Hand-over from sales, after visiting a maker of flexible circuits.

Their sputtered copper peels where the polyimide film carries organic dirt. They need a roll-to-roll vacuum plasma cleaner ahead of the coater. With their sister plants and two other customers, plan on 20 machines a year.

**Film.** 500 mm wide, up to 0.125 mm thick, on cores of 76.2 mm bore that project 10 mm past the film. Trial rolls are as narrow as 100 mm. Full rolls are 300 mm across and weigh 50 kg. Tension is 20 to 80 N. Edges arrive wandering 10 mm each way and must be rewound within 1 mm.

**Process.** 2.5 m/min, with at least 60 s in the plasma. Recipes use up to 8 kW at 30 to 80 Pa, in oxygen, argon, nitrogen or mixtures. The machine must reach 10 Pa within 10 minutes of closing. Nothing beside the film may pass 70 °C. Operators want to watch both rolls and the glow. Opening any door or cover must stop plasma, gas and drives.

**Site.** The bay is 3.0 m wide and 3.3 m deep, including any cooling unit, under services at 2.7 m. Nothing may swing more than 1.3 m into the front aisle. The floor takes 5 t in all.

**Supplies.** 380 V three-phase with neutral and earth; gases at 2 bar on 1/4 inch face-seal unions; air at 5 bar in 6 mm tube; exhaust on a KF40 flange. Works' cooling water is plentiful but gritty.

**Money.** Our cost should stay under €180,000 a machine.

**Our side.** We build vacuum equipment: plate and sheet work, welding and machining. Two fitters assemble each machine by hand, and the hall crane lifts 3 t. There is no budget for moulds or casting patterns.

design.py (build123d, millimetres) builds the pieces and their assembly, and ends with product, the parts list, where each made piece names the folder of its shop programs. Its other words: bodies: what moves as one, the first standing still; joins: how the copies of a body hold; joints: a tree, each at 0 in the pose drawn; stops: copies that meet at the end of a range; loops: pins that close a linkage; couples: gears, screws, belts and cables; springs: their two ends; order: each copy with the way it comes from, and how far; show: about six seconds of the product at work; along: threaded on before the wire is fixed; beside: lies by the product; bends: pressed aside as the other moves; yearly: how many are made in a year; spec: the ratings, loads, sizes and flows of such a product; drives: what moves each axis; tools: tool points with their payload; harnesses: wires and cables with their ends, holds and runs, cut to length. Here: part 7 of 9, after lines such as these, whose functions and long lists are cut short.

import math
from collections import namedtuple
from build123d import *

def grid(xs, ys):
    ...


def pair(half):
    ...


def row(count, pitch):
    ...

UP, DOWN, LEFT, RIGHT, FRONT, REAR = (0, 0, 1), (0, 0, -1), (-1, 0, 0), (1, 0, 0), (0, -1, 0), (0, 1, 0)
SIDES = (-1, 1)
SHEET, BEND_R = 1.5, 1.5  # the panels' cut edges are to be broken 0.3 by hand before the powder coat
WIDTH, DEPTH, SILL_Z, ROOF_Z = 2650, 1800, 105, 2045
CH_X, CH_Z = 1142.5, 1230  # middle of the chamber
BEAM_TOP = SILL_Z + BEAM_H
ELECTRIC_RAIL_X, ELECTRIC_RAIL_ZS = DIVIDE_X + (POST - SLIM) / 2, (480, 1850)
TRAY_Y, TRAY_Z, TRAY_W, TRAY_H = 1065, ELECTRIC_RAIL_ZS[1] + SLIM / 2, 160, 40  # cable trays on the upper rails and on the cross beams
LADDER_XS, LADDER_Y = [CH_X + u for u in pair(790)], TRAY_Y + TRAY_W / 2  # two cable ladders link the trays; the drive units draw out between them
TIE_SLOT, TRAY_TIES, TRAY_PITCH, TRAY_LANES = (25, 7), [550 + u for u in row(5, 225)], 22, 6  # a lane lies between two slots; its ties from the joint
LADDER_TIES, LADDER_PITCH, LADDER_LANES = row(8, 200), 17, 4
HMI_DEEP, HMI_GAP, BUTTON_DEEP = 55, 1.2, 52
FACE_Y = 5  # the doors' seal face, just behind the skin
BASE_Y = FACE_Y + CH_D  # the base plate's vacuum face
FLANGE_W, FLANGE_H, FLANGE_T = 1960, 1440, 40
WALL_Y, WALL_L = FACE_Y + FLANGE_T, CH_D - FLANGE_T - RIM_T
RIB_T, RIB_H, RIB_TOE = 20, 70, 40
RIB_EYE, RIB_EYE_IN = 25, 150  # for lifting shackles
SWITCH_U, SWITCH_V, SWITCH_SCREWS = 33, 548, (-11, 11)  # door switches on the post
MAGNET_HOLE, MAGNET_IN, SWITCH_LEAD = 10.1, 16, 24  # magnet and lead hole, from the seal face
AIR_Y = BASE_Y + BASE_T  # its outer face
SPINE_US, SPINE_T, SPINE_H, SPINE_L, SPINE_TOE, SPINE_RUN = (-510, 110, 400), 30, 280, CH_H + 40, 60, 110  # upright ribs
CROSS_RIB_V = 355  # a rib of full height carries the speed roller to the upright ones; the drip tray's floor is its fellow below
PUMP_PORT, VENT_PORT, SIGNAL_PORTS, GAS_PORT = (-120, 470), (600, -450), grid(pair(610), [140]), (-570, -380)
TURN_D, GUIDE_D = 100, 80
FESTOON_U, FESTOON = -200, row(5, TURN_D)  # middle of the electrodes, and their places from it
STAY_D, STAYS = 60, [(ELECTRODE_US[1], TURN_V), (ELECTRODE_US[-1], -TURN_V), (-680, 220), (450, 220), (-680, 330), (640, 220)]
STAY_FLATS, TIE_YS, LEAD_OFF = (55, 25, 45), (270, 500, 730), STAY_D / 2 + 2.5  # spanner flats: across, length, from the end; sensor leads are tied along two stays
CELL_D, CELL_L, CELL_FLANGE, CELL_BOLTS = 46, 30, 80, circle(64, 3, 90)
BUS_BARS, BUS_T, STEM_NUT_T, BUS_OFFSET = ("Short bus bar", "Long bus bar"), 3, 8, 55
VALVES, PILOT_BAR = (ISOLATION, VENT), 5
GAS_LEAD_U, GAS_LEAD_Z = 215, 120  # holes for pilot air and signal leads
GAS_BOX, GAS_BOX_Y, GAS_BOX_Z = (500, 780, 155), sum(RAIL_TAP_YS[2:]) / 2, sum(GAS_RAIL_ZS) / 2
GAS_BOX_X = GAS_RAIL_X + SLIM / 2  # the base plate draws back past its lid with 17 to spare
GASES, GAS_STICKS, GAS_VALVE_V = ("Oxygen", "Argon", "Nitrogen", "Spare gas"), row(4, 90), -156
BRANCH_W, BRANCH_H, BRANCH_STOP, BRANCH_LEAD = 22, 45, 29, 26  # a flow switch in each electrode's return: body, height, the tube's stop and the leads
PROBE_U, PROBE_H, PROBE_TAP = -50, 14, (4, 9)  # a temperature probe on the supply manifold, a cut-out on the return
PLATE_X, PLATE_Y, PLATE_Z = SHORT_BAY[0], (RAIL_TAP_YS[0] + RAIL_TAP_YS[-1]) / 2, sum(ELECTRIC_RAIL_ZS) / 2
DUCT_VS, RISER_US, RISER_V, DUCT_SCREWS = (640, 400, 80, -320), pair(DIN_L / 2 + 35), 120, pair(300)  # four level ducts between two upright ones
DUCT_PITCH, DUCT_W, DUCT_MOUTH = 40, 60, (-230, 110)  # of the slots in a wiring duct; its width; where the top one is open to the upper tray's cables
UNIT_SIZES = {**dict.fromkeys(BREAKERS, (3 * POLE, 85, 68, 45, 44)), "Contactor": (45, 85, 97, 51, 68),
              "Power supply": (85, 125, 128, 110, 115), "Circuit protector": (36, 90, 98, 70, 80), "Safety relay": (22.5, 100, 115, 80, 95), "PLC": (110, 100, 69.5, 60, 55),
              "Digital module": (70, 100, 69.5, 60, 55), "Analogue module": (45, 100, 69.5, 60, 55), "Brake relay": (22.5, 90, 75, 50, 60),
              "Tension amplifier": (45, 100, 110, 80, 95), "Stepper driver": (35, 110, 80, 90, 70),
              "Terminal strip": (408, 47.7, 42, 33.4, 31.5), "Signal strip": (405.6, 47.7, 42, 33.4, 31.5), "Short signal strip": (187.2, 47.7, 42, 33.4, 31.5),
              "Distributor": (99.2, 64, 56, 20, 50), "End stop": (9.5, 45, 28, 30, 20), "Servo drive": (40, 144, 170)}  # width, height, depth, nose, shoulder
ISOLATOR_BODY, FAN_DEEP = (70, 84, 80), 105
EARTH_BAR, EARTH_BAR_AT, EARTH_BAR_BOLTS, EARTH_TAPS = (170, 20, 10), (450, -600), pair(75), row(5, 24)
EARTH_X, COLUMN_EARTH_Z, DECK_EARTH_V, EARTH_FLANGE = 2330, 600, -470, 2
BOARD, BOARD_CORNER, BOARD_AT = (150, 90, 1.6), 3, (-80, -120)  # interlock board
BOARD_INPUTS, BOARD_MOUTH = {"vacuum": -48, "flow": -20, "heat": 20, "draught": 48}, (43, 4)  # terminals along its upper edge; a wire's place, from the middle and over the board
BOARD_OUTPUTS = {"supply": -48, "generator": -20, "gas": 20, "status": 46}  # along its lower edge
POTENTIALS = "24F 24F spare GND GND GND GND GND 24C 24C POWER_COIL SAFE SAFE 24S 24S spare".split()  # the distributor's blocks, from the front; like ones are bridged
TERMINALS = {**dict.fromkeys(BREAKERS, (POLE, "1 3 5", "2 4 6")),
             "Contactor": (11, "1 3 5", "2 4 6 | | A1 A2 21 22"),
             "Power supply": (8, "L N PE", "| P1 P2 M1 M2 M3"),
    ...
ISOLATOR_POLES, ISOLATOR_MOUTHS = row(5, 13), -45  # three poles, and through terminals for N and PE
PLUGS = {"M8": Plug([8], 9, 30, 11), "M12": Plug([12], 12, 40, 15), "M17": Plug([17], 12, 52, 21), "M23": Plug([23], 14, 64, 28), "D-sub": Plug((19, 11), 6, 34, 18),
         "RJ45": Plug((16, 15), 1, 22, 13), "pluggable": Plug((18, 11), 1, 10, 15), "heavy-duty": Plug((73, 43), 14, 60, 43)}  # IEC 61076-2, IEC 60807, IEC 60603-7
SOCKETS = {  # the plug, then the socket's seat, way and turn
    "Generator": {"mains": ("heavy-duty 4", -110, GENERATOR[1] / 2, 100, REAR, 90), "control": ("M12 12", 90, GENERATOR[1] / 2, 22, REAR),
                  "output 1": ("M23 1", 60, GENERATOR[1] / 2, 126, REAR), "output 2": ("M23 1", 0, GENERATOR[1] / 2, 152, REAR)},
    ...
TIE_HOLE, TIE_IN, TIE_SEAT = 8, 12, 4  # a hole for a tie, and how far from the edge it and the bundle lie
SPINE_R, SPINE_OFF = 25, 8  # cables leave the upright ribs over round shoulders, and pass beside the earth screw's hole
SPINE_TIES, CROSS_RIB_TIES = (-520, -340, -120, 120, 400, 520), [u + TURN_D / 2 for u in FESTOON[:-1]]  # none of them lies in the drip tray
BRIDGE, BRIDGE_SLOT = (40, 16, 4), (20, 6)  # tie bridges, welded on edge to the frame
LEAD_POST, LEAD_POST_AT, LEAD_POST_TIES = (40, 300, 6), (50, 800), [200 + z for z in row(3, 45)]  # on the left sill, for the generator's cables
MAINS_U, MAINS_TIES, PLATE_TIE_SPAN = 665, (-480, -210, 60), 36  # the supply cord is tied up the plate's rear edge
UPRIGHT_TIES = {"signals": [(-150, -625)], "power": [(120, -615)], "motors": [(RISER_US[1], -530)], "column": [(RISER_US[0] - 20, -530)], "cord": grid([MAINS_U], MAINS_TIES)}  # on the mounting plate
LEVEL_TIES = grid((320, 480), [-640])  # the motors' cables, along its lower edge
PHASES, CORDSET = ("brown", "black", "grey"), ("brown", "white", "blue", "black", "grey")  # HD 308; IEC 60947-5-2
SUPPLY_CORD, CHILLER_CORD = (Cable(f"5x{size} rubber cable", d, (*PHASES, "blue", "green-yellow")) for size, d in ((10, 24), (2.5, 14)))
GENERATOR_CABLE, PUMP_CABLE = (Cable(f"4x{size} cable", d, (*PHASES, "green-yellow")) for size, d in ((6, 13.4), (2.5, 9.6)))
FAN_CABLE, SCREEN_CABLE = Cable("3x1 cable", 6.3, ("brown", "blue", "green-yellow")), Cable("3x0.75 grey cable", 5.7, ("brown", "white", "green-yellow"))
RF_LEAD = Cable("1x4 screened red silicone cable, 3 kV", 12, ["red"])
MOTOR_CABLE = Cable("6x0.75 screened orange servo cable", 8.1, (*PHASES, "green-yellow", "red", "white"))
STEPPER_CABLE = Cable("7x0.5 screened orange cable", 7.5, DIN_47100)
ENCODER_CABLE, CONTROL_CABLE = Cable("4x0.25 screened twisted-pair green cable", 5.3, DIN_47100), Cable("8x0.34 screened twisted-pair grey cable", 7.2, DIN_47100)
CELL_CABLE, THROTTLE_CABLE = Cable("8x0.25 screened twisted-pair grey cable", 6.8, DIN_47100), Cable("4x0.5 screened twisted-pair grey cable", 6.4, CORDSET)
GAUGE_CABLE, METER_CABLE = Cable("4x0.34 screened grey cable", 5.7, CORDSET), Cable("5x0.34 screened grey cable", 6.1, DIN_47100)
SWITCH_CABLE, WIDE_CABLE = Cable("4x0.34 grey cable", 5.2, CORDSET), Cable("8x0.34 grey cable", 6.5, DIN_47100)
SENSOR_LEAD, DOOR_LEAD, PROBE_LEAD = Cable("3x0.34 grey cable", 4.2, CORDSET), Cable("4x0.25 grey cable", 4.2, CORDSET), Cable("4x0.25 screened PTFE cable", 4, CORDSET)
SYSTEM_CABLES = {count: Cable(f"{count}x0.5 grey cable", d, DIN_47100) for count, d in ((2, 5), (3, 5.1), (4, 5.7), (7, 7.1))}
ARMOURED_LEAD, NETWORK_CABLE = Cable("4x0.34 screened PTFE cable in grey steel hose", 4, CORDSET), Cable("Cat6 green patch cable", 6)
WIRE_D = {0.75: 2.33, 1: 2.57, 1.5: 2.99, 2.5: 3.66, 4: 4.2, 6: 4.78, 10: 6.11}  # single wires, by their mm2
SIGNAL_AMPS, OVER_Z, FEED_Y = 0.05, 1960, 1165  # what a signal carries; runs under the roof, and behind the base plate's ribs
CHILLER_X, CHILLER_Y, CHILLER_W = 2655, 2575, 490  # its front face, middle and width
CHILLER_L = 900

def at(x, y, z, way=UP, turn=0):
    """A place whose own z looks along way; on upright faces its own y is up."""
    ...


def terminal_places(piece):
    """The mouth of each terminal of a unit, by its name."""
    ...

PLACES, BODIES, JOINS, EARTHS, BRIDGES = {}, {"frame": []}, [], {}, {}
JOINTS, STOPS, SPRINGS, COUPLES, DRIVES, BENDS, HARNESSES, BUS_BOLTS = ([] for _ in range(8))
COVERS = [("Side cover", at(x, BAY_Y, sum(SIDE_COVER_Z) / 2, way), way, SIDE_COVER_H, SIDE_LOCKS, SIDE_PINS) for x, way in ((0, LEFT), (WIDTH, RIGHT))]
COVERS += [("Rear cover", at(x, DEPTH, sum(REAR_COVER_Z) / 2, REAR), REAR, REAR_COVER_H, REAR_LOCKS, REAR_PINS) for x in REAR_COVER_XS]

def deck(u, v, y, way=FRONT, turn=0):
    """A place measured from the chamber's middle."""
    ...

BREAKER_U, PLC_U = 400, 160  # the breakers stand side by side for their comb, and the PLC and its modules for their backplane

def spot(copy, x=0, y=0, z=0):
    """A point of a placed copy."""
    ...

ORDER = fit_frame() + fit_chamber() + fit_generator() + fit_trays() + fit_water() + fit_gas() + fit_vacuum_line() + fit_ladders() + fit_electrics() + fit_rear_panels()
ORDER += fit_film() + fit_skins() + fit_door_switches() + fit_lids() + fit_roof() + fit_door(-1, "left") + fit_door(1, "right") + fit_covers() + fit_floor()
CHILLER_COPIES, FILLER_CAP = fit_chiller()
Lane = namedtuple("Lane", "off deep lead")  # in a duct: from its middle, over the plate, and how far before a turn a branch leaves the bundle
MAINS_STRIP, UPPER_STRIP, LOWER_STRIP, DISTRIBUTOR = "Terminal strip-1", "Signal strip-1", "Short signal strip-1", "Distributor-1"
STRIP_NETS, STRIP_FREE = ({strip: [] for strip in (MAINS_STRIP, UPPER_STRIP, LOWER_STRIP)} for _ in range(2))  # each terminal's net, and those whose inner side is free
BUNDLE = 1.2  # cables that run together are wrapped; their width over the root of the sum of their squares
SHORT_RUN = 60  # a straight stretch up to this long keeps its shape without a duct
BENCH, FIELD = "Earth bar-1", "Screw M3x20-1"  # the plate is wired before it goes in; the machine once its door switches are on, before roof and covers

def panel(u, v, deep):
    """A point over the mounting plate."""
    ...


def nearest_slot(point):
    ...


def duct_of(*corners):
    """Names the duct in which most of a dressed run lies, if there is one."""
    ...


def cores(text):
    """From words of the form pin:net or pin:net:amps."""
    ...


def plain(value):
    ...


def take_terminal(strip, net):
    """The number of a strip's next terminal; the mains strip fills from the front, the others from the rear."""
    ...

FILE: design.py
class Harness:
    """A tree of runs. A tie stands off its seat by half of the bundle that it holds, and a free length is that of the curve between its two nodes."""

    def __init__(self, name, after=FIELD):
        self.name, self.after = name, after
        self.ends, self.holds, self.nodes, self.seats, self.runs = {}, {}, {}, {}, {}
        self.wires, self.cables, self.strands, self.drops = [], [], [], []
        HARNESSES.append(self)

    def end(self, name, by, point, out, stands=0, **more):
        self.ends[name] = {"by": by, "at": point, "along" if by == "strip" else "out": out, **more}
        self.nodes[name] = (Vector(point) + Vector(out) * stands, Vector(out))
        return name

    def on(self, copy, by, point=(0, 0, 0), out=UP, name="", **more):
        """A lead, a hose fitting or a row of ferrules at a point of a copy."""
        mouth = spot(copy, *point)
        return self.end(f"{copy} {name}".strip(), by, mouth, spot(copy, *(Vector(point) + Vector(out))) - mouth, 5 * (by == "ferrule"), on=copy, **more)

    def plug(self, copy, socket, turn=None, **more):
        """A labelled plug in a socket; an angled one sends its cable along turn."""
        piece, number = copy.rsplit("-", 1)
        kind, *seat = SOCKETS[piece][socket]
        plug = PLUGS[kind.split()[0]]
        mouth = Plane(PLACES[piece][int(number) - 1] * at(*seat) * Pos(0, 0, plug.high))
        across = mouth.z_dir.cross(Vector(turn)) if turn else mouth.x_dir
        name = self.end(f"{copy} {socket}", kind, mouth.origin, mouth.z_dir, plug.stands, on=copy, row=across, keyed="label", **more)
        if turn:
            self.ends[name]["exit"] = turn
            self.nodes[name] = (mouth.origin + mouth.z_dir * 0.6 * plug.stands + Vector(turn) * plug.wide / 2, Vector(turn))
        return name

    def ring(self, name, crank=0):
        copy, place, _ = EARTHS[name]
        seat = Plane(place)
        return self.end(name, "ring M6", seat.origin, (seat.x_dir + seat.z_dir * crank).normalized(), 11, on=copy, row=seat.z_dir)

    def terminals(self, copy, names, name=None):
        """Ferrules in a unit on the plate; they fan out from the nearest slot of the duct that they face."""
        piece = copy.rsplit("-", 1)[0]
        pins = {pin: spot(copy, *terminal_places(piece)[pin]) for pin in names}
        middle = sum(pins.values(), Vector()) / len(pins)
        side = 1 if middle.Z > spot(copy).Z else -1
        name = name or f"{copy} {names[0]}"
        self.drop(name, middle, side, nearest_slot(middle if UNIT_SIZES[piece][0] > 2 * DUCT_PITCH else spot(copy)))
        return self.end(name, "ferrule", middle, (0, 0, side), 5, on=copy, row=REAR, pins=pins)

    def drop(self, end, point, side, slot):
        """Notes the duct that lies next above or below an end, if there is one."""
        beyond = [k for k, v in enumerate(DUCT_VS) if side * (PLATE_Z + v - point.Z) > 0]
        self.drops += [(max(beyond) if side > 0 else min(beyond), slot, side, end)] if beyond else []

    def hold(self, word, point, along, **more):
        for name, (known, way) in self.nodes.items():
            if name in self.holds and (known, way) == (Vector(point), Vector(along)):
                return name
        name = f"{word} {len(self.holds) + 1}"
        self.holds[name], self.nodes[name] = more, (Vector(point), Vector(along))
        return name

    def fork(self, point, along):
        return self.hold("fork", point, along)

    def tie(self, copy, seat, along, normal):
        name = self.hold("tie", seat, along, tie=copy)
        self.seats[name] = Vector(normal)
        return name

    def tray(self, z, lane):
        """The ties of a lane, from the left; lanes count from the front."""
        y, first = TRAY_Y + row(TRAY_LANES, TRAY_PITCH)[lane], 1 if z == TRAY_Z else 3
        return [self.tie(f"Cable tray-{first + (side < 0)}", (CH_X + side * u, y, z + SHEET), RIGHT, UP) for side in SIDES for u in TRAY_TIES[::side]]

    def ladder(self, k, lane):
        """The ties of a lane, from below; lanes count from the left."""
        copy = f"Cable ladder-{k + 1}"
        return [self.tie(copy, spot(copy, -row(LADDER_LANES, LADDER_PITCH)[lane], v), UP, REAR) for v in LADDER_TIES]

    def spine(self, k, off=0, face=REAR):
        """The ties up a rib's rear edge, or beside it on one of its faces."""
        copy, (x, y, _) = ("Spine rib-1", "Middle spine-1", "Spine rib-2")[k], face
        return [self.tie(copy, deck(SPINE_US[k] + off + x * SPINE_T / 2, v, AIR_Y + SPINE_H - TIE_SEAT * (1 - y)).position, UP, face) for v in SPINE_TIES]

    def bridges(self, name):
        return [self.tie(copy, spot(copy, y=BRIDGE[1]), spot(copy, 1) - spot(copy), spot(copy, y=1) - spot(copy)) for copy in BRIDGES[name]]

    def plate(self, places, along=UP):
        return [self.tie("Mounting plate-1", panel(u, v, 0), along, RIGHT) for u, v in places]

    def lead(self, *way, **more):
        """Runs through these ends, holds and points in turn; a stretch that is there already is shared."""
        start, points = way[0], []
        for stop in way[1:]:
            if isinstance(stop, str):
                self.runs.setdefault(frozenset((start, stop)), (start, points, stop, more))
                start, points = stop, []
            else:
                points = points + [Vector(stop)]

    def dress(self, *way, **more):
        self.lead(*way, dressed=True, **more)

    def turn(self, drop, lane):
        """The points at which a branch leaves its duct through a slot: wires squarely, a cable straight toward its end."""
        duct, slot, side, end = drop
        turn, wall = panel(slot, DUCT_VS[duct] + lane.off, lane.deep), panel(slot, DUCT_VS[duct] - side * DUCT_W / 2, lane.deep)
        aim = wall - self.nodes[end][0] - Vector(0, 0, 15 * side)
        return [turn + Vector(0, aim.Y * (turn.Z - wall.Z) / aim.Z, 0), end] if self.cables else [turn, wall - Vector(0, 0, 6 * side), end]

    def across(self, lane):
        """From one unit to another, through the duct that both face."""
        self.dress(*self.turn(self.drops[0], lane)[::-1], *self.turn(self.drops[1], lane))

    def serve(self, duct, way, lane, *coming):
        """Along a level duct, rearward (1) or forward (-1), and out to the ends that face it."""
        def leaves(drop):
            """Most of a cable's branch lies in the duct, so one to a far end leaves the bundle some slots sooner."""
            short = 1.25 * (abs(self.nodes[drop[3]][0].Z - PLATE_Z - DUCT_VS[duct]) - DUCT_W / 2) - DUCT_W / 2 - drop[2] * lane.off - lane.lead
            return drop[1] - way * (lane.lead + DUCT_PITCH * max(0, math.ceil(short / DUCT_PITCH)) * bool(self.cables))

        for drop in sorted((drop for drop in self.drops if drop[0] == duct), key=lambda drop: way * leaves(drop)):
            fork = self.fork(panel(leaves(drop), DUCT_VS[duct] + lane.off, lane.deep), REAR)
            if coming != (fork,):
                self.dress(*coming, fork)
            self.dress(fork, *self.turn(drop, lane))
            coming = (fork,)

    def descend(self, riser, off, lanes, *coming):
        """Down the front (0) or rear (1) upright duct, where cables are wrapped, and into the level ones that lanes names."""
        u = RISER_US[riser] + off
        for duct, lane in lanes.items():
            v = DUCT_VS[duct] + lane.off
            fork = self.fork(panel(u, v + min(2 * lane.lead, 60) * (1 if coming else -1), lane.deep), UP)
            if coming:
                self.dress(*coming, fork, **{"cover": "spiral"} if self.cables else {})
            self.serve(duct, -SIDES[riser], lane, fork, panel(u, v, lane.deep))
            coming = (fork,)

    def enter(self, lane, duct_lane, reach=200, **more):
        """From the upper tray's end over the plate's edge into the top duct; gives the breakout there."""
        last = self.tray(TRAY_Z, lane)[-1]
        y, x = self.nodes[last][0].Y, PLATE_X + duct_lane.deep + 6
        fork = self.fork(panel(y - PLATE_Y - reach, DUCT_VS[0] + duct_lane.off, duct_lane.deep), REAR)
        self.lead(last, (PLATE_X - 10, y - 5, TRAY_Z + 22), (x, y - 70, TRAY_Z + 5), fork, **more)
        return fork

    def wire(self, net, start, stop, size, colour, amps=0):
        self.wires.append([net, ".".join(start), ".".join(stop), f"{size} mm2 {colour}", amps])
        self.strands.append((start[0], stop[0], WIRE_D[size]))

    def cable(self, kind, start, stop, text="", pins=None):
        """Its cores join the pins that text names to these pins, or to like ones; the net SCREEN is its braid, which is earthed."""
        listed = [["PE", pin, far, "screen", 0] if net == "SCREEN" else [net, pin, far, kind.colours[(int(pin) - 1) % 8 if kind.colours is CORDSET else k], amps * (net != "PE")]
                  for k, ((pin, net, amps), far) in enumerate(zip(cores(text), pins or [core[0] for core in cores(text)]))]
        self.cables.append({"kind": kind.kind, "d": kind.d, "from": start, "to": stop, **({"cores": listed} if listed else {})})
        self.strands.append((start, stop, kind.d))

    def to_unit(self, kind, start, text, copy, pins):
        stop = self.terminals(copy, pins.split())
        self.cable(kind, start, stop, text, pins.split())
        return stop

    def to_strip(self, kind, start, text, strip, inner=False):
        """Lands a cable on a strip's next terminals; the plate's own wires take their other side."""
        field, other = "TB" if (strip == UPPER_STRIP) != inner else "BT"
        landed = cores(text.replace("SCREEN", "PE"))
        numbers = [take_terminal(strip, net) for _, net, _ in landed]
        STRIP_FREE[strip] += [(net, f"{other}{number}", amps) for number, (_, net, amps) in zip(numbers, landed) if not inner]
        return self.to_unit(kind, start, text, strip, " ".join(f"{field}{number}" for number in numbers))

    def between(self, start, stop, came=None):
        """The runs from one node of the tree to another."""
        if start == stop:
            return []
        for key in self.runs:
            if start in key and key != came and (rest := self.between(*(key - {start}), stop, key)) is not None:
                return [key] + rest

    def join(self, fork, *keys):
        """Makes one run of the two that meet at a fork."""
        ways = []
        for start, points, stop, more in map(self.runs.pop, keys):
            ways.append([start, *points] if stop == fork else [stop, *points[::-1]])
        self.lead(*ways[0], *ways[1][::-1], **more)

    def free_length(self, start, points, stop):
        corners = [self.nodes[start][0], *points, self.nodes[stop][0]]
        ways = []
        for name, here, there in ((start, *corners[:2]), (stop, *corners[:-3:-1])):
            way = self.nodes[name][1]
            ways.append(way if way.dot(there - here) > 0 or "out" in self.ends.get(name, ()) else -way)
        length = Edge.make_spline(corners, tangents=[ways[0], -ways[1]]).length
        return math.ceil(round(10 * length, 3)) / 10 if length - (corners[-1] - corners[0]).length < 1 else 5 * math.ceil(length / 5)

    def listed(self):
        """The harness as the product lists it."""
        for name in [name for name, hold in self.holds.items() if not hold]:
            keys = [key for key in self.runs if name in key]
            if len(keys) == 2 and self.runs[keys[0]][3] == self.runs[keys[1]][3]:  # no branch leaves here, and no cover ends
                self.join(name, *keys)
        strands = {key: [] for key in self.runs}
        for start, stop, d in self.strands:
            for key in self.between(start, stop):
                strands[key].append(d)
        holds = {}
        for name, hold in self.holds.items():
            if sizes := [BUNDLE * math.hypot(*ds) if len(ds) > 1 else ds[0] for key, ds in strands.items() if name in key and ds]:
                point, along = self.nodes[name]
                self.nodes[name] = (point + self.seats.get(name, Vector()) * max(sizes) / 2, along)
                holds[name] = {**hold, "at": self.nodes[name][0], "along": along}
        runs = []
        for key, (start, points, stop, more) in self.runs.items():
            corners, how = [self.nodes[start][0], *points, self.nodes[stop][0]], dict(more)
            if not how.get("dressed") and len(strands[key]) > 1:
                how.setdefault("cover", "spiral")
            if how.get("dressed") and (points or (corners[1] - corners[0]).length > SHORT_RUN):
                how.update(duct_of(*corners))
            elif self.cables:
                how.pop("dressed", None)
            runs.append({"via": [start, 0 if "dressed" in how else self.free_length(start, points, stop), *map(plain, points), stop], **{word: value for word, value in how.items() if value}})
        return {"name": self.name, "after": self.after, "ends": plain(self.ends), "holds": plain(holds), "runs": runs, "wires": self.wires, "cables": self.cables}


# ---------------------------------------------------------------- Wiring: the field cables

def poles(net, amps, pins="123"):
    return " ".join(f"{pin}:{net}{k + 1}:{amps}" for k, pin in enumerate(pins))


def loop(net, k):
    """The k-th pair of contacts in a loop of two channels."""
    return f"1:{net}{k}A 2:{net}{k + 1}A 3:{net}{k}B 4:{net}{k + 1}B"


def cell(k, first=1):
    return " ".join(f"{first + n}:{net}:0.01" for n, net in enumerate((f"EXC{k}+", f"EXC{k}-", f"SIG{k}+", f"SIG{k}-")))


def contacts(h, copy, count, deep):
    """Ferrules in the screw terminals on the back of a 22 mm device or the fan."""
    places = grid(row(math.ceil(count / 2), 6), pair(4))[:count]
    return h.on(copy, "ferrule", (0, 0, -deep), DOWN, pins={str(k + 1): spot(copy, x, y, -deep) for k, (x, y) in enumerate(places)})


def wire_power():
    """Generator and pump, along the lower tray to the mains strip; the generator's two leads, up the right rib and through their glands to the bus bars."""
    h = Harness("Generator and pump")
    generator, pump = h.plug("Generator-1", "mains", REAR, amps=40), h.plug("Dry pump-1", "mains", FRONT)
    ties, (foot,) = h.tray(BEAM_TOP, 3), h.plate(UPRIGHT_TIES["power"])
    h.lead(generator, lead_post(h, 1), (110, 980, 350), *ties[1:], (PLATE_X + 25, TRAY_Y + 8, 400), foot)
    h.lead(pump, (1660, LADDER_Y - 20, 335), ties[8])
    h.lead(foot, h.to_strip(GENERATOR_CABLE, generator, poles("GENERATOR_L", 20) + " 4:PE", MAINS_STRIP))
    h.lead(foot, h.to_strip(PUMP_CABLE, pump, poles("PUMP_L", 10, "124") + " 3:PE", MAINS_STRIP))
    h = Harness("Plasma leads", BUS_BOLTS[-1])
    post, ties, rib = lead_post(h, 2), h.tray(BEAM_TOP, 5), h.spine(2, face=LEFT)
    h.lead(post, (110, 1010, 385), *ties[1:6], *rib[:3])
    for k, (bar, tie) in enumerate(zip(BUS_BARS, rib[1:])):
        output, gland = h.plug("Generator-1", f"output {k + 1}", REAR), f"Lead gland-{k + 1}"
        lug = h.end(bar, "ring M8", spot(f"{bar}-1", TURN_D / 2, BUS_OFFSET, BUS_T), Vector(3, 1, -SIDES[k]).normalized(), 11, on=BUS_BOLTS[k], row=REAR, fitted_in_place=True)
        h.lead(output, post)
        h.lead(tie, h.hold("gland", spot(gland, z=12), RIGHT, by=gland), lug)
        h.cable(RF_LEAD, output, lug, f"1:PLASMA{k + 1}:12.5")


def lead_post(h, k):
    return h.tie("Lead post-1", spot("Lead post-1", y=LEAD_POST_TIES[k]), REAR, RIGHT)


def wire_supply():
    """The cord's jacket ends under the main switch. From there the phases go to the main breaker, N to the mains strip and PE to the bar."""
    def switch(h, side, ways):
        pins = {pin: spot("Isolator-1", ISOLATOR_POLES[int(pin) - 1], side * ISOLATOR_BODY[1] / 2, ISOLATOR_MOUTHS) for pin in ways}
        middle = sum(pins.values(), Vector()) / len(pins)
        return h.end(f"main switch {ways[0]}", "ferrule", middle, (0, 0, side), 5, on="Isolator-1", row=LEFT, pins=pins), middle

    h, r, gland = Harness("Supply cord"), SUPPLY_CORD.d / 2, spot("Mains gland-1", z=18)
    works, (inlet, under), (earth, last) = h.end("works", "open", (200, DEPTH + 300, r), RIGHT, fitted_in_place=True), switch(h, -1, "1234"), switch(h, -1, "5")
    jacket, text = h.end("jacket", "strip", panel(MAINS_U, MAINS_TIES[-1] + 50, r), UP), poles("SUPPLY_L", 35) + " 4:N:6 5:PE"
    h.lead(works, (gland.X - 450, DEPTH + 300, r), (gland.X - 100, DEPTH + 260, 110), h.hold("gland", gland, REAR, by="Mains gland-1"), *h.plate(UPRIGHT_TIES["cord"]), jacket)
    h.dress(jacket, panel(MAINS_U, 190, r), under - Vector(0, 0, 75), inlet, cover="sleeve")
    h.dress(jacket, panel(MAINS_U, 150, r), panel(MAINS_U + 55, 150, 50), panel(MAINS_U + 55, 105, 50), (last.X, last.Y, PLATE_Z + 105), earth)  # the longest core lets go last
    h.cable(SUPPLY_CORD, works, jacket, text)
    for (pin, net, amps), colour in zip(cores(text), SUPPLY_CORD.colours):
        h.wire(net, (jacket, pin), (earth if net == "PE" else inlet, pin), 10, colour, amps * (net != "PE"))
    h, lane = Harness("Main feed"), Lane(14, 44, 25)
    (outlet, over), u, v = switch(h, 1, "12345"), RISER_US[1] + lane.off, DUCT_VS[1] + 20
    breaker, neutral = h.terminals("Main breaker-1", ["1", "3", "5"]), h.terminals(MAINS_STRIP, [f"T{take_terminal(MAINS_STRIP, 'N')}"])
    split, last, earth = h.fork(panel(u + 35, v, lane.deep), REAR), h.fork(panel(u, DUCT_VS[3] + 60, lane.deep), UP), h.ring("bar, supply")
    h.dress(outlet, (over.X, over.Y, PLATE_Z + v), panel(MAINS_U + 30, v, lane.deep), split, cover="sleeve")
    h.serve(0, -1, lane, split, panel(u, v, lane.deep), panel(u, DUCT_VS[0] + lane.off, lane.deep))
    h.dress(split, panel(u, v, lane.deep), last)
    h.serve(3, -1, lane, last, panel(u, DUCT_VS[3] + lane.off, lane.deep))
    h.dress(last, panel(u, -520, lane.deep), panel(EARTH_BAR_AT[0] + EARTH_TAPS[4], -540, 14), earth)
    for k, pin in enumerate("135"):
        h.wire(f"MAIN_L{k + 1}", (outlet, str(k + 1)), (breaker, pin), 10, "black", 35)
    h.wire("N", (outlet, "4"), (neutral, *h.ends[neutral]["pins"]), 10, "light blue", 6)
    h.wire("PE", (outlet, "5"), (earth, "1"), 10, "green-yellow")
    h, lane = Harness("Fan"), Lane(12, 32, 100)
    fan, door = contacts(h, "Filter fan-1", 3, FAN_DEEP), h.fork(panel(RISER_US[1] + 10, DUCT_VS[3] + lane.off, lane.deep), REAR)
    h.to_strip(FAN_CABLE, fan, "1:FAN_L:0.1 2:N:0.1 3:PE", MAINS_STRIP, inner=True)
    h.lead(fan, panel(MAINS_U + 20, DUCT_VS[3] - 90, 100), door, cover="braid")
    h.serve(3, -1, lane, door)
    h, r = Harness("Chiller cord", "Chiller cabinet-1"), CHILLER_CORD.d / 2
    cord, works = h.on("Chiller cabinet-1", "lead", (-CHILLER_L, 150, 120), LEFT), h.end("works", "open", (200, DEPTH + 380, r), REAR)
    h.lead(cord, (1400, CHILLER_Y + 150, r), (600, CHILLER_Y + 150, r), works)
    h.cable(CHILLER_CORD, cord, works, poles("CHILLER_L", 8) + " 4:CHILLER_N:1 5:PE")


def wire_motors():
    """Power and brake: down the left rib or the right ladder, along the lower tray, and up the rear duct to the drives."""
    h, lane = Harness("Motors"), Lane(-10, 40, 120)
    plugs = [h.plug(f"Servo case-{k + 1}", "power", turn) for k, turn in enumerate((RIGHT, RIGHT, LEFT))]
    rib, ladder, ties = h.spine(0, -SPINE_OFF), h.ladder(1, 3), h.tray(BEAM_TOP, 4)
    h.lead(plugs[2], *rib[4::-1], (660, LADDER_Y + 5, 420), (720, LADDER_Y - 35, 330), *ties[3:])
    h.lead(plugs[0], rib[1])
    h.lead(plugs[1], *ladder[3:0:-1], (2010, LADDER_Y + 20, 420), (2070, LADDER_Y - 30, 315), ties[-1])
    door = h.fork(panel(RISER_US[1], -400, lane.deep), UP)
    h.lead(ties[-1], (PLATE_X + 25, TRAY_Y + 95, 420), *h.plate(LEVEL_TIES, REAR), *h.plate(UPRIGHT_TIES["motors"]), door)
    for k, plug in enumerate(plugs):
        h.to_unit(MOTOR_CABLE, plug, f"1:U{k + 1}:2.8 2:V{k + 1}:2.8 3:W{k + 1}:2.8 7:PE 4:BRAKE{k + 1}+:0.3 5:BRAKE{k + 1}-:0.3 shell:SCREEN", f"Servo drive-{k + 1}", "U V W PE2 B+ B- S")
    h.serve(3, -1, lane, door, panel(RISER_US[1], DUCT_VS[3] + lane.off, lane.deep))


def wire_floor():
    """The signals of the lower tray lie in its front lane, farthest from the generator's leads, and land on the lower strip."""
    h = Harness("Floor signals")
    generator, pump, island = h.plug("Generator-1", "control", REAR), h.plug("Dry pump-1", "control", FRONT), h.plug("Pilot valves-1", "coils")
    flow, leak = h.plug("Flow switch-1", "contact"), h.on("Leak sensor-1", "lead", (0, 0, PROBE_H))
    ties, (foot,) = h.tray(BEAM_TOP, 0), h.plate(UPRIGHT_TIES["signals"])
    h.lead(generator, (85, 680, 320), lead_post(h, 0), (110, 960, 325), *ties[1:], (PLATE_X + 25, 900, 380), foot)
    h.lead(pump, (1640, TRAY_Y + 20, 390), ties[8])
    h.lead(island, *h.bridges("cross beam"), (630, LADDER_Y, 335), (700, TRAY_Y - 20, 325), ties[3])
    h.lead(leak, (1230, TRAY_Y - 20, 480), ties[6])
    h.lead(flow, *h.bridges("lower rail"), (ELECTRIC_RAIL_X - 10, 870, 435), (PLATE_X + 30, 810, 450), foot)
    for kind, start, text in ((SENSOR_LEAD, flow, "1:FLOW5 4:FLOW6"), (SENSOR_LEAD, leak, "1:FLOW6 3:GND 4:FLOW"),
                              (WIDE_CABLE, island, " ".join(f"{k}:PILOT{k}" for k in range(1, 8)) + " 8:GND:0.3"),
                              (CONTROL_CABLE, pump, "1:PUMP_ON 2:GND 3:24F 4:PUMPING 5:BUS2A 6:BUS2B shell:SCREEN"),
                              (CONTROL_CABLE, generator, "1:GENERATOR_ON 2:GND 3:24F 4:READY 5:BUS2A 6:BUS2B 7:GENERATOR 8:ENABLE- shell:SCREEN")):
        h.lead(foot, h.to_strip(kind, start, text, LOWER_STRIP))


def over_tray(x, lane):
    """The points that lead a cable over the upper tray's rear flange into a lane."""
    return [(x, LADDER_Y + 15, TRAY_Z + TRAY_H), (x + 70, (LADDER_Y + TRAY_Y + row(TRAY_LANES, TRAY_PITCH)[lane]) / 2, OVER_Z - 10)]


def wire_switches():
    """Switches, throttle and door switches follow the upper tray's rear lane to the upper strip. The door switches' leads end in plugs on the chamber's roof."""
    h, lane = Harness("Switches"), Lane(12, 40, 70)
    ties, rib, rail, door = h.tray(TRAY_Z, 5), h.spine(1, -SPINE_OFF), h.bridges("rear rail"), h.enter(5, lane)
    covers = {k: h.plug(f"Cover switch-{k}", "contacts", turn) for k, turn in ((1, None), (3, RIGHT), (4, RIGHT))}
    h.lead(covers[1], (250, 1000, OVER_Z - 20), *ties[1:])
    h.lead(covers[3], *rail, *h.bridges("upper rail"), panel(170, 725, lane.deep), door)
    h.lead(covers[4], rail[3])
    draught, vacuum, throttle = h.plug("Draught switch-1", "contact"), h.plug("Vacuum switch-1", "contact"), h.plug("Throttle drive-1", "control", FRONT)
    isolation, vent = (h.plug(f"{valve.name} valve actuator-1", "switch") for valve in VALVES)
    h.lead(draught, *over_tray(210, 5), ties[1])
    h.lead(vacuum, *over_tray(660, 5), ties[3])
    h.lead(isolation, ties[5])
    h.lead(throttle, *rib[4:], *over_tray(1240, 5), ties[6])
    h.lead(vent, *h.ladder(1, 0)[3:], *over_tray(1915, 5), ties[-1])
    under = [h.tie("Cross rib-1", spot("Cross rib-1", u, SPINE_H - TIE_SEAT, -RIB_T / 2), RIGHT, DOWN) for u in CROSS_RIB_TIES]
    branches = [h.on(f"Branch flow switch-{len(FESTOON) - k}", "lead", (0, BRANCH_W / 2, BRANCH_LEAD), REAR) for k in range(len(FESTOON))]
    heat = h.on("Thermal cut-out-1", "lead", (0, 0, PROBE_H))
    h.lead(*under, deck(70, CROSS_RIB_V, LADDER_Y + 12).position, rib[4])
    for start, tie in (*zip(branches, under), (heat, under[2])):
        h.lead(start, tie)
    h.lead(branches[-1], deck(40, CROSS_RIB_V - 25, LADDER_Y - 10).position, rib[4])
    landings = [(SWITCH_CABLE, cover, loop("STOP", k + 1)) for k, cover in covers.items()]
    for k, side in enumerate(SIDES):
        own, switch, copy = Harness(f"Door switch {k + 1}"), f"Door switch-{k + 1}", "Wall rib-7"
        lead, eyes = own.on(switch, "lead", out=DOWN), [own.tie(copy, spot(copy, x, RIB_H) + Vector(5 * side, 0, 0), REAR, UP) for x in pair(WALL_L / 2 - RIB_EYE_IN)]
        eyes.sort(key=lambda tie: own.nodes[tie][0].Y)
        pair_at, x = own.nodes[eyes[1]][0] + Vector(5 * side, 130, 10), spot(switch).X
        plug = own.end("plug", "M12 4", pair_at, FRONT, PLUGS["M12"].stands, mates=f"{h.name}.door {k + 1}", keyed="label", fitted_in_place=True)
        socket = h.end(f"door {k + 1}", "M12 4", pair_at, REAR, PLUGS["M12"].stands, mates=f"{own.name}.plug", keyed="label")
        own.lead(lead, (x, FACE_Y + SWITCH_LEAD, CH_Z + SWITCH_V + 25), (x, FACE_Y + SWITCH_LEAD, CH_Z + FLANGE_H / 2 - 20), (x, FACE_Y + 65, OVER_Z + 10), *eyes, plug)
        own.cable(DOOR_LEAD, lead, plug, loop("DOOR", k))
        h.lead(socket, (pair_at.X + 30, TRAY_Y - 50, OVER_Z - 20), ties[6])
        landings.append((SWITCH_CABLE, socket, loop("DOOR", k)))
    landings += [(SENSOR_LEAD, start, f"1:FLOW{k} 4:FLOW{k + 1}") for k, start in enumerate(branches)]
    landings += [(SENSOR_LEAD, start, f"1:{net}+ 4:{net}") for start, net in ((vacuum, "VACUUM"), (heat, "HEAT"), (draught, "DRAUGHT"))]
    landings += [(THROTTLE_CABLE, throttle, "1:24F:1.7 3:GND:1.7 2:BUS1A 4:BUS1B shell:SCREEN"), (SENSOR_LEAD, isolation, "1:24F 4:ISOLATION_OPEN"), (SENSOR_LEAD, vent, "1:24F 4:VENT_OPEN")]
    for landing in landings:
        h.to_strip(*landing, UPPER_STRIP)
    h.serve(0, -1, lane, door)
    h, lane = Harness("Right cover switch"), Lane(24, 54, 70)
    cover, door = h.plug("Cover switch-2", "contacts"), h.fork(panel(DUCT_MOUTH[0] - 10, DUCT_VS[0] + lane.off, lane.deep), REAR)
    h.lead(cover, panel(-85, 700, 85), door, cover="braid")
    h.to_strip(SWITCH_CABLE, cover, loop("STOP", 3), UPPER_STRIP)
    h.serve(0, -1, lane, door)


def round_the_front(h, door, off, top, lanes):
    """From the top duct's mouth to the front upright duct, and down it to the units."""
    corner = h.fork(panel(RISER_US[0] + 100, DUCT_VS[0] + top.off, top.deep), REAR)
    h.dress(door, corner)
    h.descend(0, off, lanes, corner, panel(RISER_US[0] + off, DUCT_VS[0] + top.off, top.deep))

def wire_measuring():
    """Screened cables, in three lanes of the upper tray, go straight to the units that read them; each screen ends at its unit."""
    h, top = Harness("Gauges and encoders"), Lane(-13, 17, 60)
    ties, left, right = h.tray(TRAY_Z, 3), h.ladder(0, 3), h.ladder(1, 3)
    encoders = [h.plug(f"Servo case-{k + 1}", "encoder", turn) for k, turn in enumerate((LEFT, RIGHT, RIGHT))]
    ports = [h.plug(f"Signal feedthrough-{k + 1}", "air side") for k in range(2)]
    pirani, diaphragm, probe = h.plug("Pirani gauge-1", "signal"), h.plug("Capacitance gauge-1", "signal"), h.on("Temperature probe-1", "lead", (0, 0, PROBE_H))
    h.lead(encoders[0], *left[5:], *over_tray(390, 3), *ties[2:])
    h.lead(ports[0], left[6])
    h.lead(pirani, left[7])
    h.lead(diaphragm, (570, LADDER_Y + 70, 1820), over_tray(640, 3)[1], ties[3])
    h.lead(encoders[2], (880, 1210, 1900), over_tray(880, 3)[1], ties[4])
    h.lead(probe, deck(20, -250, LADDER_Y - 5).position, *h.spine(1, SPINE_OFF + 1)[2:], *over_tray(1290, 3), ties[6])
    h.lead(encoders[1], *right[5:], *over_tray(1990, 3), ties[-1])
    h.lead(ports[1], (1840, FEED_Y + 45, 1430), right[6])
    for k, plug in enumerate(encoders):
        socket = h.plug(f"Servo drive-{k + 1}", "encoder")
        h.drop(socket, h.nodes[socket][0], -1, nearest_slot(h.nodes[socket][0]))
        h.cable(ENCODER_CABLE, plug, socket, f"1:ENC{k + 1}_0V:0.1 2:ENC{k + 1}_5V:0.1 3:ENC{k + 1}+ 4:ENC{k + 1}- shell:SCREEN")
    for k, port in enumerate(ports):
        a, b = 2 * k + 1, 2 * k + 2
        h.to_unit(CELL_CABLE, port, f"{cell(k + 1)} {cell(k + 3, 5)} shell:SCREEN", "Tension amplifier-1", f"E{a} N{a} P{a} M{a} E{b} N{b} P{b} M{b} S{a}")
    for start, first, net, unit, k in ((pirani, 1, "PIRANI", 3, 1), (diaphragm, 1, "PRESSURE", 3, 2), (ports[1], 9, "EDGE", 4, 1)):
        h.to_unit(GAUGE_CABLE, start, sensor(net, first) + " shell:SCREEN", f"Analogue module-{unit}", f"V{k} C{k} M{k} I{k} S{k}")
    h.to_unit(PROBE_LEAD, probe, "1:PT100_I+ 2:PT100- 3:PT100_I- 4:PT100+ shell:SCREEN", "Analogue module-3", "V3 C3 M3 I3 S3")
    round_the_front(h, h.enter(3, top), 6, top, {1: Lane(16, 17, 95), 3: Lane(-16, 19, 70)})
    h, top = Harness("Flow controllers"), Lane(16, 17, 60)
    way_out = at(GAS_BOX_X + GAS_LEAD_Z, GAS_BOX_Y - GAS_LEAD_U, GAS_BOX_Z + GAS_BOX[1] / 2).position
    gather = h.fork(way_out - Vector(0, 0, 70), UP)
    h.lead(gather, way_out + Vector(0, 0, 70), *h.ladder(0, 0)[7:], *over_tray(330, 0), *h.tray(TRAY_Z, 0)[2:])
    for k in range(len(GASES)):
        plug, n = h.plug(f"Flow controller-{k + 1}", "signal"), k % 2 + 1
        h.lead(plug, gather)
        h.to_unit(METER_CABLE, plug, f"7:MFC{k + 1}_24V:0.25 4:MFC{k + 1}_0V:0.25 2:MFC{k + 1}_FLOW 8:MFC{k + 1}_COM 3:MFC{k + 1}_SET 9:SCREEN",
                  f"Analogue module-{k // 2 + 1}", f"V{n} M{n} I{n} C{n} Q{n} S{n}")
    round_the_front(h, h.enter(0, top), -16, top, {1: Lane(16, 33, 95)})
    h, top = Harness("Edge guide"), Lane(24, 34, 60)
    plug = h.plug("Actuator case-1", "motor")
    h.lead(plug, (1860, LADDER_Y + 75, 1860), over_tray(1860, 1)[1], h.tray(TRAY_Z, 1)[-1])
    h.to_unit(STEPPER_CABLE, plug, "1:GUIDE_A+:2 2:GUIDE_A-:2 3:GUIDE_B+:2 4:GUIDE_B-:2 5:LIMIT_COM 6:LIMIT1 7:LIMIT2 shell:SCREEN", "Stepper driver-1", "A1 A2 B1 B2 LC L1 L2 S")
    round_the_front(h, h.enter(1, top, 260, cover="braid"), 0, top, {1: Lane(2, 28, 90)})


def sensor(net, first=1):
    """A sensor with a supply and an output of its own."""
    return f"{first}:{net}_24V:0.1 {first + 1}:{net}_COM {first + 2}:{net}_0V:0.1 {first + 3}:{net}"


def wire_vacuum():
    """In the vacuum the leads run in earthed steel hose and steel ties to the feedthrough on their own side; its PEEK plug is put on before it is clamped."""
    for k, (side, (u, v), port) in enumerate(zip(SIDES, STAYS[2:], SIGNAL_PORTS)):
        h = Harness(f"Vacuum leads {k + 1}", "Flange nut M12-1")
        plug, gather, mouth = h.plug(f"Signal feedthrough-{k + 1}", "vacuum side"), h.fork(deck(*port, BASE_Y - 28).position, REAR), deck(*port, BASE_Y - 65).position
        ties = [h.hold("tie", deck(u - side * LEAD_OFF, v, y).position, REAR, by=f"Cable tie-{2 * n + k + 1}", after="Cable tie-1") for n, y in enumerate(TIE_YS)]
        rear, front = (h.on(f"Load cell-{k + n}", "lead", (way * CELL_D / 2, 0, 18), (way, 0, 0)) for n, way in ((1, side), (3, -side)))
        h.lead(gather, plug, cover=None)
        h.lead(rear, mouth + Vector(-30 * side, 0, 0), gather)
        h.lead(front, *ties, mouth + Vector(-15 if side < 0 else -45, -5, 25), gather)
        for n, start in enumerate((rear, front)):
            h.cable(ARMOURED_LEAD, start, plug, cell(k + 2 * n + 1), [str(4 * n + pin) for pin in (1, 2, 3, 4)])
    fork = h.on("Edge sensor-1", "lead", out=DOWN)
    h.lead(fork, deck(740, 280, BASE_Y - 25).position, mouth + Vector(45, 0, 20), gather)
    h.cable(ARMOURED_LEAD, fork, plug, sensor("EDGE"), ["9", "10", "11", "12"])


def wire_controls():
    """Emergency stops, screen, buttons and tower light reach the upper strip through the upright ducts; the tower is plugged in once the roof is on."""
    h, lane = Harness("Emergency stop"), Lane(18, 32, 75)
    stop, door = contacts(h, "Emergency stop-1", 4, BUTTON_DEEP), h.fork(panel(RISER_US[1], DUCT_VS[2] + lane.off, lane.deep), REAR)
    corner, u = h.fork(panel(RISER_US[0] + 20, DUCT_VS[1] - 100, lane.deep), UP), RISER_US[0] + 20
    h.to_strip(SWITCH_CABLE, stop, loop("STOP", 0), UPPER_STRIP)
    h.lead(stop, door, cover="braid")
    h.dress(door, panel(u, DUCT_VS[2] + lane.off, lane.deep), corner)
    h.serve(0, 1, lane._replace(off=0), corner, panel(u, DUCT_VS[0], lane.deep))
    h, lane = Harness("Control column"), Lane(10, 44, 60)
    (post,), (rail,), door = h.bridges("front post"), h.bridges("front rail"), h.fork(panel(RISER_US[0] - 45, DUCT_VS[0] + lane.off, lane.deep), REAR)
    supply, network, tower = h.plug("Touch panel-1", "supply"), h.plug("Touch panel-1", "network"), h.plug("Tower stem-1", "lamps", after="Tower stem-1")
    buttons = {"Start button-1": "1:24C 2:START 3:LAMP1 4:GND", "Emergency stop-2": loop("STOP", 1), "Reset button-1": "1:RESET0 2:RESET1 3:LAMP3 4:GND"}
    for copy, text in buttons.items():
        button = contacts(h, copy, len(cores(text)), BUTTON_DEEP)
        h.lead(button, post, rail, door)
        h.to_strip(SWITCH_CABLE, button, text, UPPER_STRIP)
    for start in (supply, network, tower):
        h.lead(start, (PLATE_X + 45, 120, (h.nodes[start][0].Z + 3 * ELECTRIC_RAIL_ZS[1]) / 4), rail)
    h.to_strip(SCREEN_CABLE, supply, "1:24C:1 2:GND:1 3:PE", UPPER_STRIP)
    h.to_strip(SWITCH_CABLE, tower, "1:TIER1 2:TIER2 4:TIER3 3:GND:0.15", UPPER_STRIP)
    socket = h.plug("PLC-1", "screen")
    h.drop(socket, h.nodes[socket][0], 1, PLC_U + DUCT_PITCH)
    h.cable(NETWORK_CABLE, network, socket)
    h.serve(0, 1, lane, door)
    h.descend(0, 0, {1: Lane(18, lane.deep, 75)}, door, panel(RISER_US[0], DUCT_VS[0] + lane.off, lane.deep))


def wire_earth():
    """The bar bonds the mains strip, base plate, frame and column; each cover hangs on a slack strap from its lug."""
    def bond(name, after="@mounting plate"):
        h = Harness(f"Earth, {name}", after)
        ends = h.ring(name, crank=name == "frame") if name in EARTHS else h.terminals(MAINS_STRIP, [f"B{take_terminal(MAINS_STRIP, 'PE')}"]), h.ring(f"bar, {name}", 0.6 * (name in ("deck", "frame")))
        h.wire("PE", *((end, *h.ends[end].get("pins", "1")) for end in ends), 10, "green-yellow")
        return h, *ends, h.nodes[ends[1]][0].Y - PLATE_Y

    h, start, bar, u = bond("strip")
    h.dress(start, panel(h.nodes[start][0].Y - PLATE_Y, -550, 20), panel(u, -550, 14), bar)
    h, start, bar, u = bond("deck")
    h.lead(start, h.spine(2, SPINE_OFF)[0], (CH_X + SPINE_US[2] + 40, LADDER_Y - 10, 480), *h.tray(BEAM_TOP, 2)[7:], (PLATE_X + 75, TRAY_Y + 40, 310), panel(u - 60, -760, 70), panel(u, -650, 32), bar)
    h, start, bar, u = bond("frame")
    h.lead(start, (EARTH_X - 20, PLATE_Y + u + 80, BEAM_TOP + 100), panel(u, -650, 32), bar)
    h, start, bar, u = bond("column", FIELD)
    front, rear, v, z = RISER_US[0] - 20, RISER_US[1] - 20, DUCT_VS[3] + 22, ELECTRIC_RAIL_ZS[0]
    tie = h.tie("Mounting rail-4", (PLATE_X, 170, z), REAR, RIGHT)
    h.dress(start, (EARTH_X, 7, z), (PLATE_X + 3, 100, z), tie, (PLATE_X + 3, 205, z), panel(-715, -685, 30), panel(front, -640, 4), *h.plate(UPRIGHT_TIES["column"]),
            panel(front, -480, 4), panel(front, -440, 10), panel(front, v, 10), panel(rear, v, 10), panel(rear, -450, 10), panel(u, -500, 55), panel(u, -560, 14), bar)
    for k in range(1, len(COVERS) + 1):
        h = Harness(f"Earth strap {k}", f"Thin nut M10-{k}")
        lug, cover = h.ring(f"lug {k}"), h.ring(f"cover {k}", 0.3)
        h.lead(lug, (h.nodes[lug][0] + h.nodes[cover][0]) / 2 - Vector(0, 0, 280), cover)
        h.wire("PE", (lug, "1"), (cover, "1"), 6, "green-yellow flex")


# ---------------------------------------------------------------- Wiring: the mounting plate. Each word is terminal:net, with its amps if it is no signal

MAINS_LINKS = {
    "Generator breaker-1": poles("K1_L", 20, "135"), "Contactor-1": poles("K1_L", 20, "135") + " " + poles("GENERATOR_L", 20, "246"),
    "Branch breaker-1": poles("K2_L", 10, "135"), "Contactor-2": poles("K2_L", 10, "135") + " " + poles("PUMP_L", 10, "246"),
    "Control breaker-1": poles("K3_L", 2.8, "135"), "Contactor-3": poles("K3_L", 2.8, "135") + " " + poles("DRIVE_L", 2.8, "246"),
    **{f"Servo drive-{k}": f"L1:DRIVE_L{k}:2.8 N:N:2.8 PE1:PE" for k in (1, 2, 3)},
    "Control breaker-2": "1:PSU_L:2.5 3:FAN_L:0.1", "Power supply-1": "L:PSU_L:2.5 N:N:2.5 PE:PE M3:GND>PE"}
CONTROL_LINKS = {
    "Power supply-1": "P1:24V:12 M1:GND:6 M2:GND:6",
    "Circuit protector-1": "IN:24V:12 M:GND 1:24S:4.2 2:24C:3.2 3:24A:0.3 4:24F:3.2",
    "Safety relay-1": "A1:24S A2:GND S11:STOP0A S12:STOP6A S21:STOP0B S22:STOP6B S33:RESET0 S34:RESET2 41:24C 42:STOPPED"
                      " 13:24S:0.25 14:PUMP_COIL:0.25 23:24S:2.9 24:SAFE:2.9 33:24S:0.9 34:THREADING:0.9",
    "Safety relay-2": "A1:SAFE A2:GND S11:DOOR0A S12:DOOR2A S21:DOOR0B S22:DOOR2B S33:DROPPED0 S34:DROPPED2 41:24C 42:DOOR_OPEN"
                      " 13:SAFE:0.5 14:POWER_COIL:0.5 23:SAFE:2 24:GUIDE:2 33:SAFE:0.3 34:IN:0.3",
    "Contactor-1": "A1:POWER_COIL:0.25 A2:GND:0.25 21:DROPPED0 22:DROPPED1",
    "Contactor-2": "A1:PUMP_COIL:0.25 A2:GND:0.25 21:RESET1 22:RESET2",
    "Contactor-3": "A1:POWER_COIL:0.25 A2:GND:0.25 21:DROPPED1 22:DROPPED2",
    "PLC-1": "L:24C:0.3 M:GND:0.3 I0:START I1:STOPPED I2:DOOR_OPEN I3:STATUS1 I4:STATUS2 I5:STATUS3 I6:STATUS4 I7:ISOLATION_OPEN I8:VENT_OPEN I9:READY I10:PUMPING"
             " Q0:STEP Q1:DIR Q2:ENABLE1 Q3:ENABLE2 Q4:ENABLE3 Q5:GENERATOR_ON Q6:PUMP_ON",
    "Digital module-1": "L1:GAS:0.2 M1:GAS- Q0:PILOT1 Q1:PILOT2 Q2:PILOT3 Q3:PILOT4 L2:24C:0.4 M2:GND Q4:PILOT5 Q5:PILOT6 Q6:PILOT7"
                        " Q7:TIER1 Q8:TIER2 Q9:TIER3 Q10:LAMP1 Q12:LAMP3 Q13:FREE1 Q14:FREE2 Q15:FREE3",
    **{f"Analogue module-{k + 1}": f"L:24F:{amps} M:GND:{amps}" for k, amps in enumerate((0.5, 0.5, 0.25, 0.15))},
    "Brake relay-1": "A1:FREE1 A2:FREE2 A3:FREE3 M:GND FEED:THREADING:0.9 11:BRAKE1:0.3 21:BRAKE2:0.3 31:BRAKE3:0.3 12:RELEASE1:0.3 22:RELEASE2:0.3 32:RELEASE3:0.3",
    "Tension amplifier-1": "L:24A:0.3 M:GND:0.3",
    "Stepper driver-1": "L:GUIDE:2 M:GND:2 STEP:STEP DIR:DIR COM:GND",
    **{f"Servo drive-{k}": f"L:24C:0.5 M:GND:0.5 EN:ENABLE{k} BK:RELEASE{k}:0.3 BI:BRAKE{k}:0.3" for k in (1, 2, 3)},
    "Interlock board-1": "J1.1:IN:0.3 J1.2:GND:0.3 J2.1:+24V>VACUUM+ J2.2:VACUUM J3.1:+24V>FLOW0 J3.2:FLOW J4.1:+24V>HEAT+ J4.2:HEAT J5.1:+24V>DRAUGHT+ J5.2:DRAUGHT"
                         " J6.1:GENERATOR J6.2:GND>ENABLE- J7.1:GAS:0.2 J7.2:GND>GAS- J8.1:STATUS1 J8.2:STATUS2 J8.3:STATUS3 J8.4:STATUS4"}
BOARD_PLACES = dict(zip((f"J{k}" for k in (2, 3, 4, 5, 1, 6, 7, 8)), [(u, 1) for u in BOARD_INPUTS.values()] + [(u, -1) for u in BOARD_OUTPUTS.values()]))
MAINS_SIZES, CONTROL_SIZES = {3: 1.5, 10: 2.5, 20: 6}, {0.5: 0.75, 4.5: 1, 6: 2.5, 12: 4}  # mm2 for up to so many amps; the thinnest bears its breaker or channel
NET_COLOURS = {"N": "light blue", "PE": "green-yellow", "GND": "white"}  # IEC 60204-1: the other mains wires are black, the other 24 V ones dark blue
SIGNAL_GROUPS = ("PILOT1 PILOT2 PILOT3 PILOT4 PILOT5 PILOT6 PILOT7", "TIER1 TIER2 TIER3", "LAMP1 LAMP3", "FREE1 FREE2 FREE3", "STATUS1 STATUS2 STATUS3 STATUS4",
                 "READY PUMPING", "GENERATOR_ON PUMP_ON", "GAS GAS-", "VACUUM+ VACUUM", "HEAT+ HEAT", "DRAUGHT+ DRAUGHT")  # each goes from duct to duct in a cable of its own
DISTRIBUTOR_FREE = [(POTENTIALS[int(pin[1:-1]) - 1], pin) for pin in sorted(terminal_places("Distributor"), key=lambda pin: pin[-1], reverse=True)]


def inner_side(strip, net):
    """The free side of a terminal on which a net has landed, or a new terminal."""
    for free in STRIP_FREE[strip]:
        if free[0] == net:
            STRIP_FREE[strip].remove(free)
            return free[1]
    return f"T{take_terminal(strip, net)}"


def free_terminal(copy, net, far):
    """On a strip, or on that side of the distributor which is nearer to the wire's far end."""
    if copy in STRIP_NETS:
        return inner_side(copy, net)
    unit, pin = far
    piece = unit.rsplit("-", 1)[0]
    side = "T" if spot(unit, *terminal_places(piece)[pin] if pin and piece in TERMINALS else ()).Z > spot(copy).Z else "B"
    free = next(free for free in DISTRIBUTOR_FREE if free[0] == net and free[1][0] == side)
    DISTRIBUTOR_FREE.remove(free)
    return free[1]


def connections(links, hub, passing=()):
    """Net, ends and amps of each wire. No terminal takes two: a net of more than two fans out from bridged terminals of the hub."""
    nets, wires = {net: [] for net in passing}, {}
    for copy, text in links.items():
        for pin, net, amps in cores(text):
            nets.setdefault(net.split(">")[-1], []).append((copy, pin, net, amps))
    for net, stops in nets.items():
        strips = [hub] if net in ("N", "PE") else [strip for strip, known in STRIP_NETS.items() if net in known]
        stops += [(strip, None, net, sum(amps for known, _, amps in STRIP_FREE[strip] if known == net)) for strip in strips]
        for ends in [stops] if len(stops) == 2 else [(stop, (hub, None, net, 0)) for stop in stops if stop[0] != hub]:
            ends = sorted(ends, key=lambda stop: not stop[0].startswith("Interlock board") and ">" not in stop[2])
            pins = [(copy, pin or free_terminal(copy, net, far[:2])) for (copy, pin, _, _), far in zip(ends, ends[::-1])]
            wires.setdefault(net, []).append((ends[0][2], pins, round(max(stop[3] for stop in ends), 2) * (net != "PE")))
    return wires


def land(h, copy, pins):
    """The end that takes these terminals of a unit or of the board, and their names there."""
    if copy != "Interlock board-1":
        return h.terminals(copy, pins), pins
    ref = pins[0].split(".")[0]
    u, side = BOARD_PLACES[ref]
    h.ends[ref], mouth = {"board": copy, "ref": ref}, spot(copy, u, side * BOARD_MOUTH[0], BOARD[2] + BOARD_MOUTH[1])
    h.nodes[ref] = (mouth, Vector(0, 0, side))
    h.drop(ref, mouth, side, nearest_slot(mouth))
    return ref, [pin.split(".")[1] for pin in pins]


def single_wires(name, nets, sizes, colour, riser, off, lane):
    """Dressed in the ducts at the bench; the terminals of a unit that face one slot make one end."""
    h, wires, rows, ends_of = Harness(name, BENCH), sum(nets.values(), []), {}, {}
    for copy, pin in [stop for _, ends, _ in wires for stop in ends]:
        piece = copy.rsplit("-", 1)[0]
        if piece in TERMINALS:
            mouth = spot(copy, *terminal_places(piece)[pin])
            rows.setdefault((copy, mouth.Z > spot(copy).Z, nearest_slot(mouth) * (UNIT_SIZES[piece][0] > 2 * DUCT_PITCH)), []).append(pin)
        else:
            rows.setdefault((copy, pin.split(".")[0]), []).append(pin)
    for (copy, *_), pins in rows.items():
        end, names = land(h, copy, pins)
        ends_of.update({(copy, pin): (end, there) for pin, there in zip(pins, names)})
    for net, ends, amps in wires:
        size = min(size for most, size in sizes.items() if amps <= most)
        h.wire(net, *(ends_of[stop] for stop in ends), size, NET_COLOURS.get(net.split(">")[-1], colour), amps)
    h.descend(riser, off, dict.fromkeys(sorted({drop[0] for drop in h.drops}), lane))


def system_cables(groups, off, lanes):
    h = Harness("Plate, system cables", BENCH)
    for wires in groups:
        (start, near), (stop, far) = (land(h, stops[0][0], [pin for _, pin in stops]) for stops in zip(*(ends for _, ends, _ in wires)))
        h.cable(SYSTEM_CABLES[len(wires)], start, stop, " ".join(f"{pin}:{net}:{amps}" for pin, (net, _, amps) in zip(near, wires)), far)
    h.descend(0, off, lanes)


def link(name, kind, nets, *stops):
    """A screened cable between two units of the plate, each a copy with its terminals; on a strip it takes those of its nets."""
    h, nets = Harness(f"Plate, {name}", BENCH), nets.split()
    near, far = ([inner_side(copy, net) for net in nets + ["PE"]] if copy in STRIP_NETS else pins.split() for copy, pins in stops)
    ends = [h.terminals(copy, pins) for (copy, _), pins in zip(stops, (near, far))]
    h.cable(kind, *ends, " ".join(f"{pin}:{net}" for pin, net in zip(near, nets + ["SCREEN"])), far)
    return h
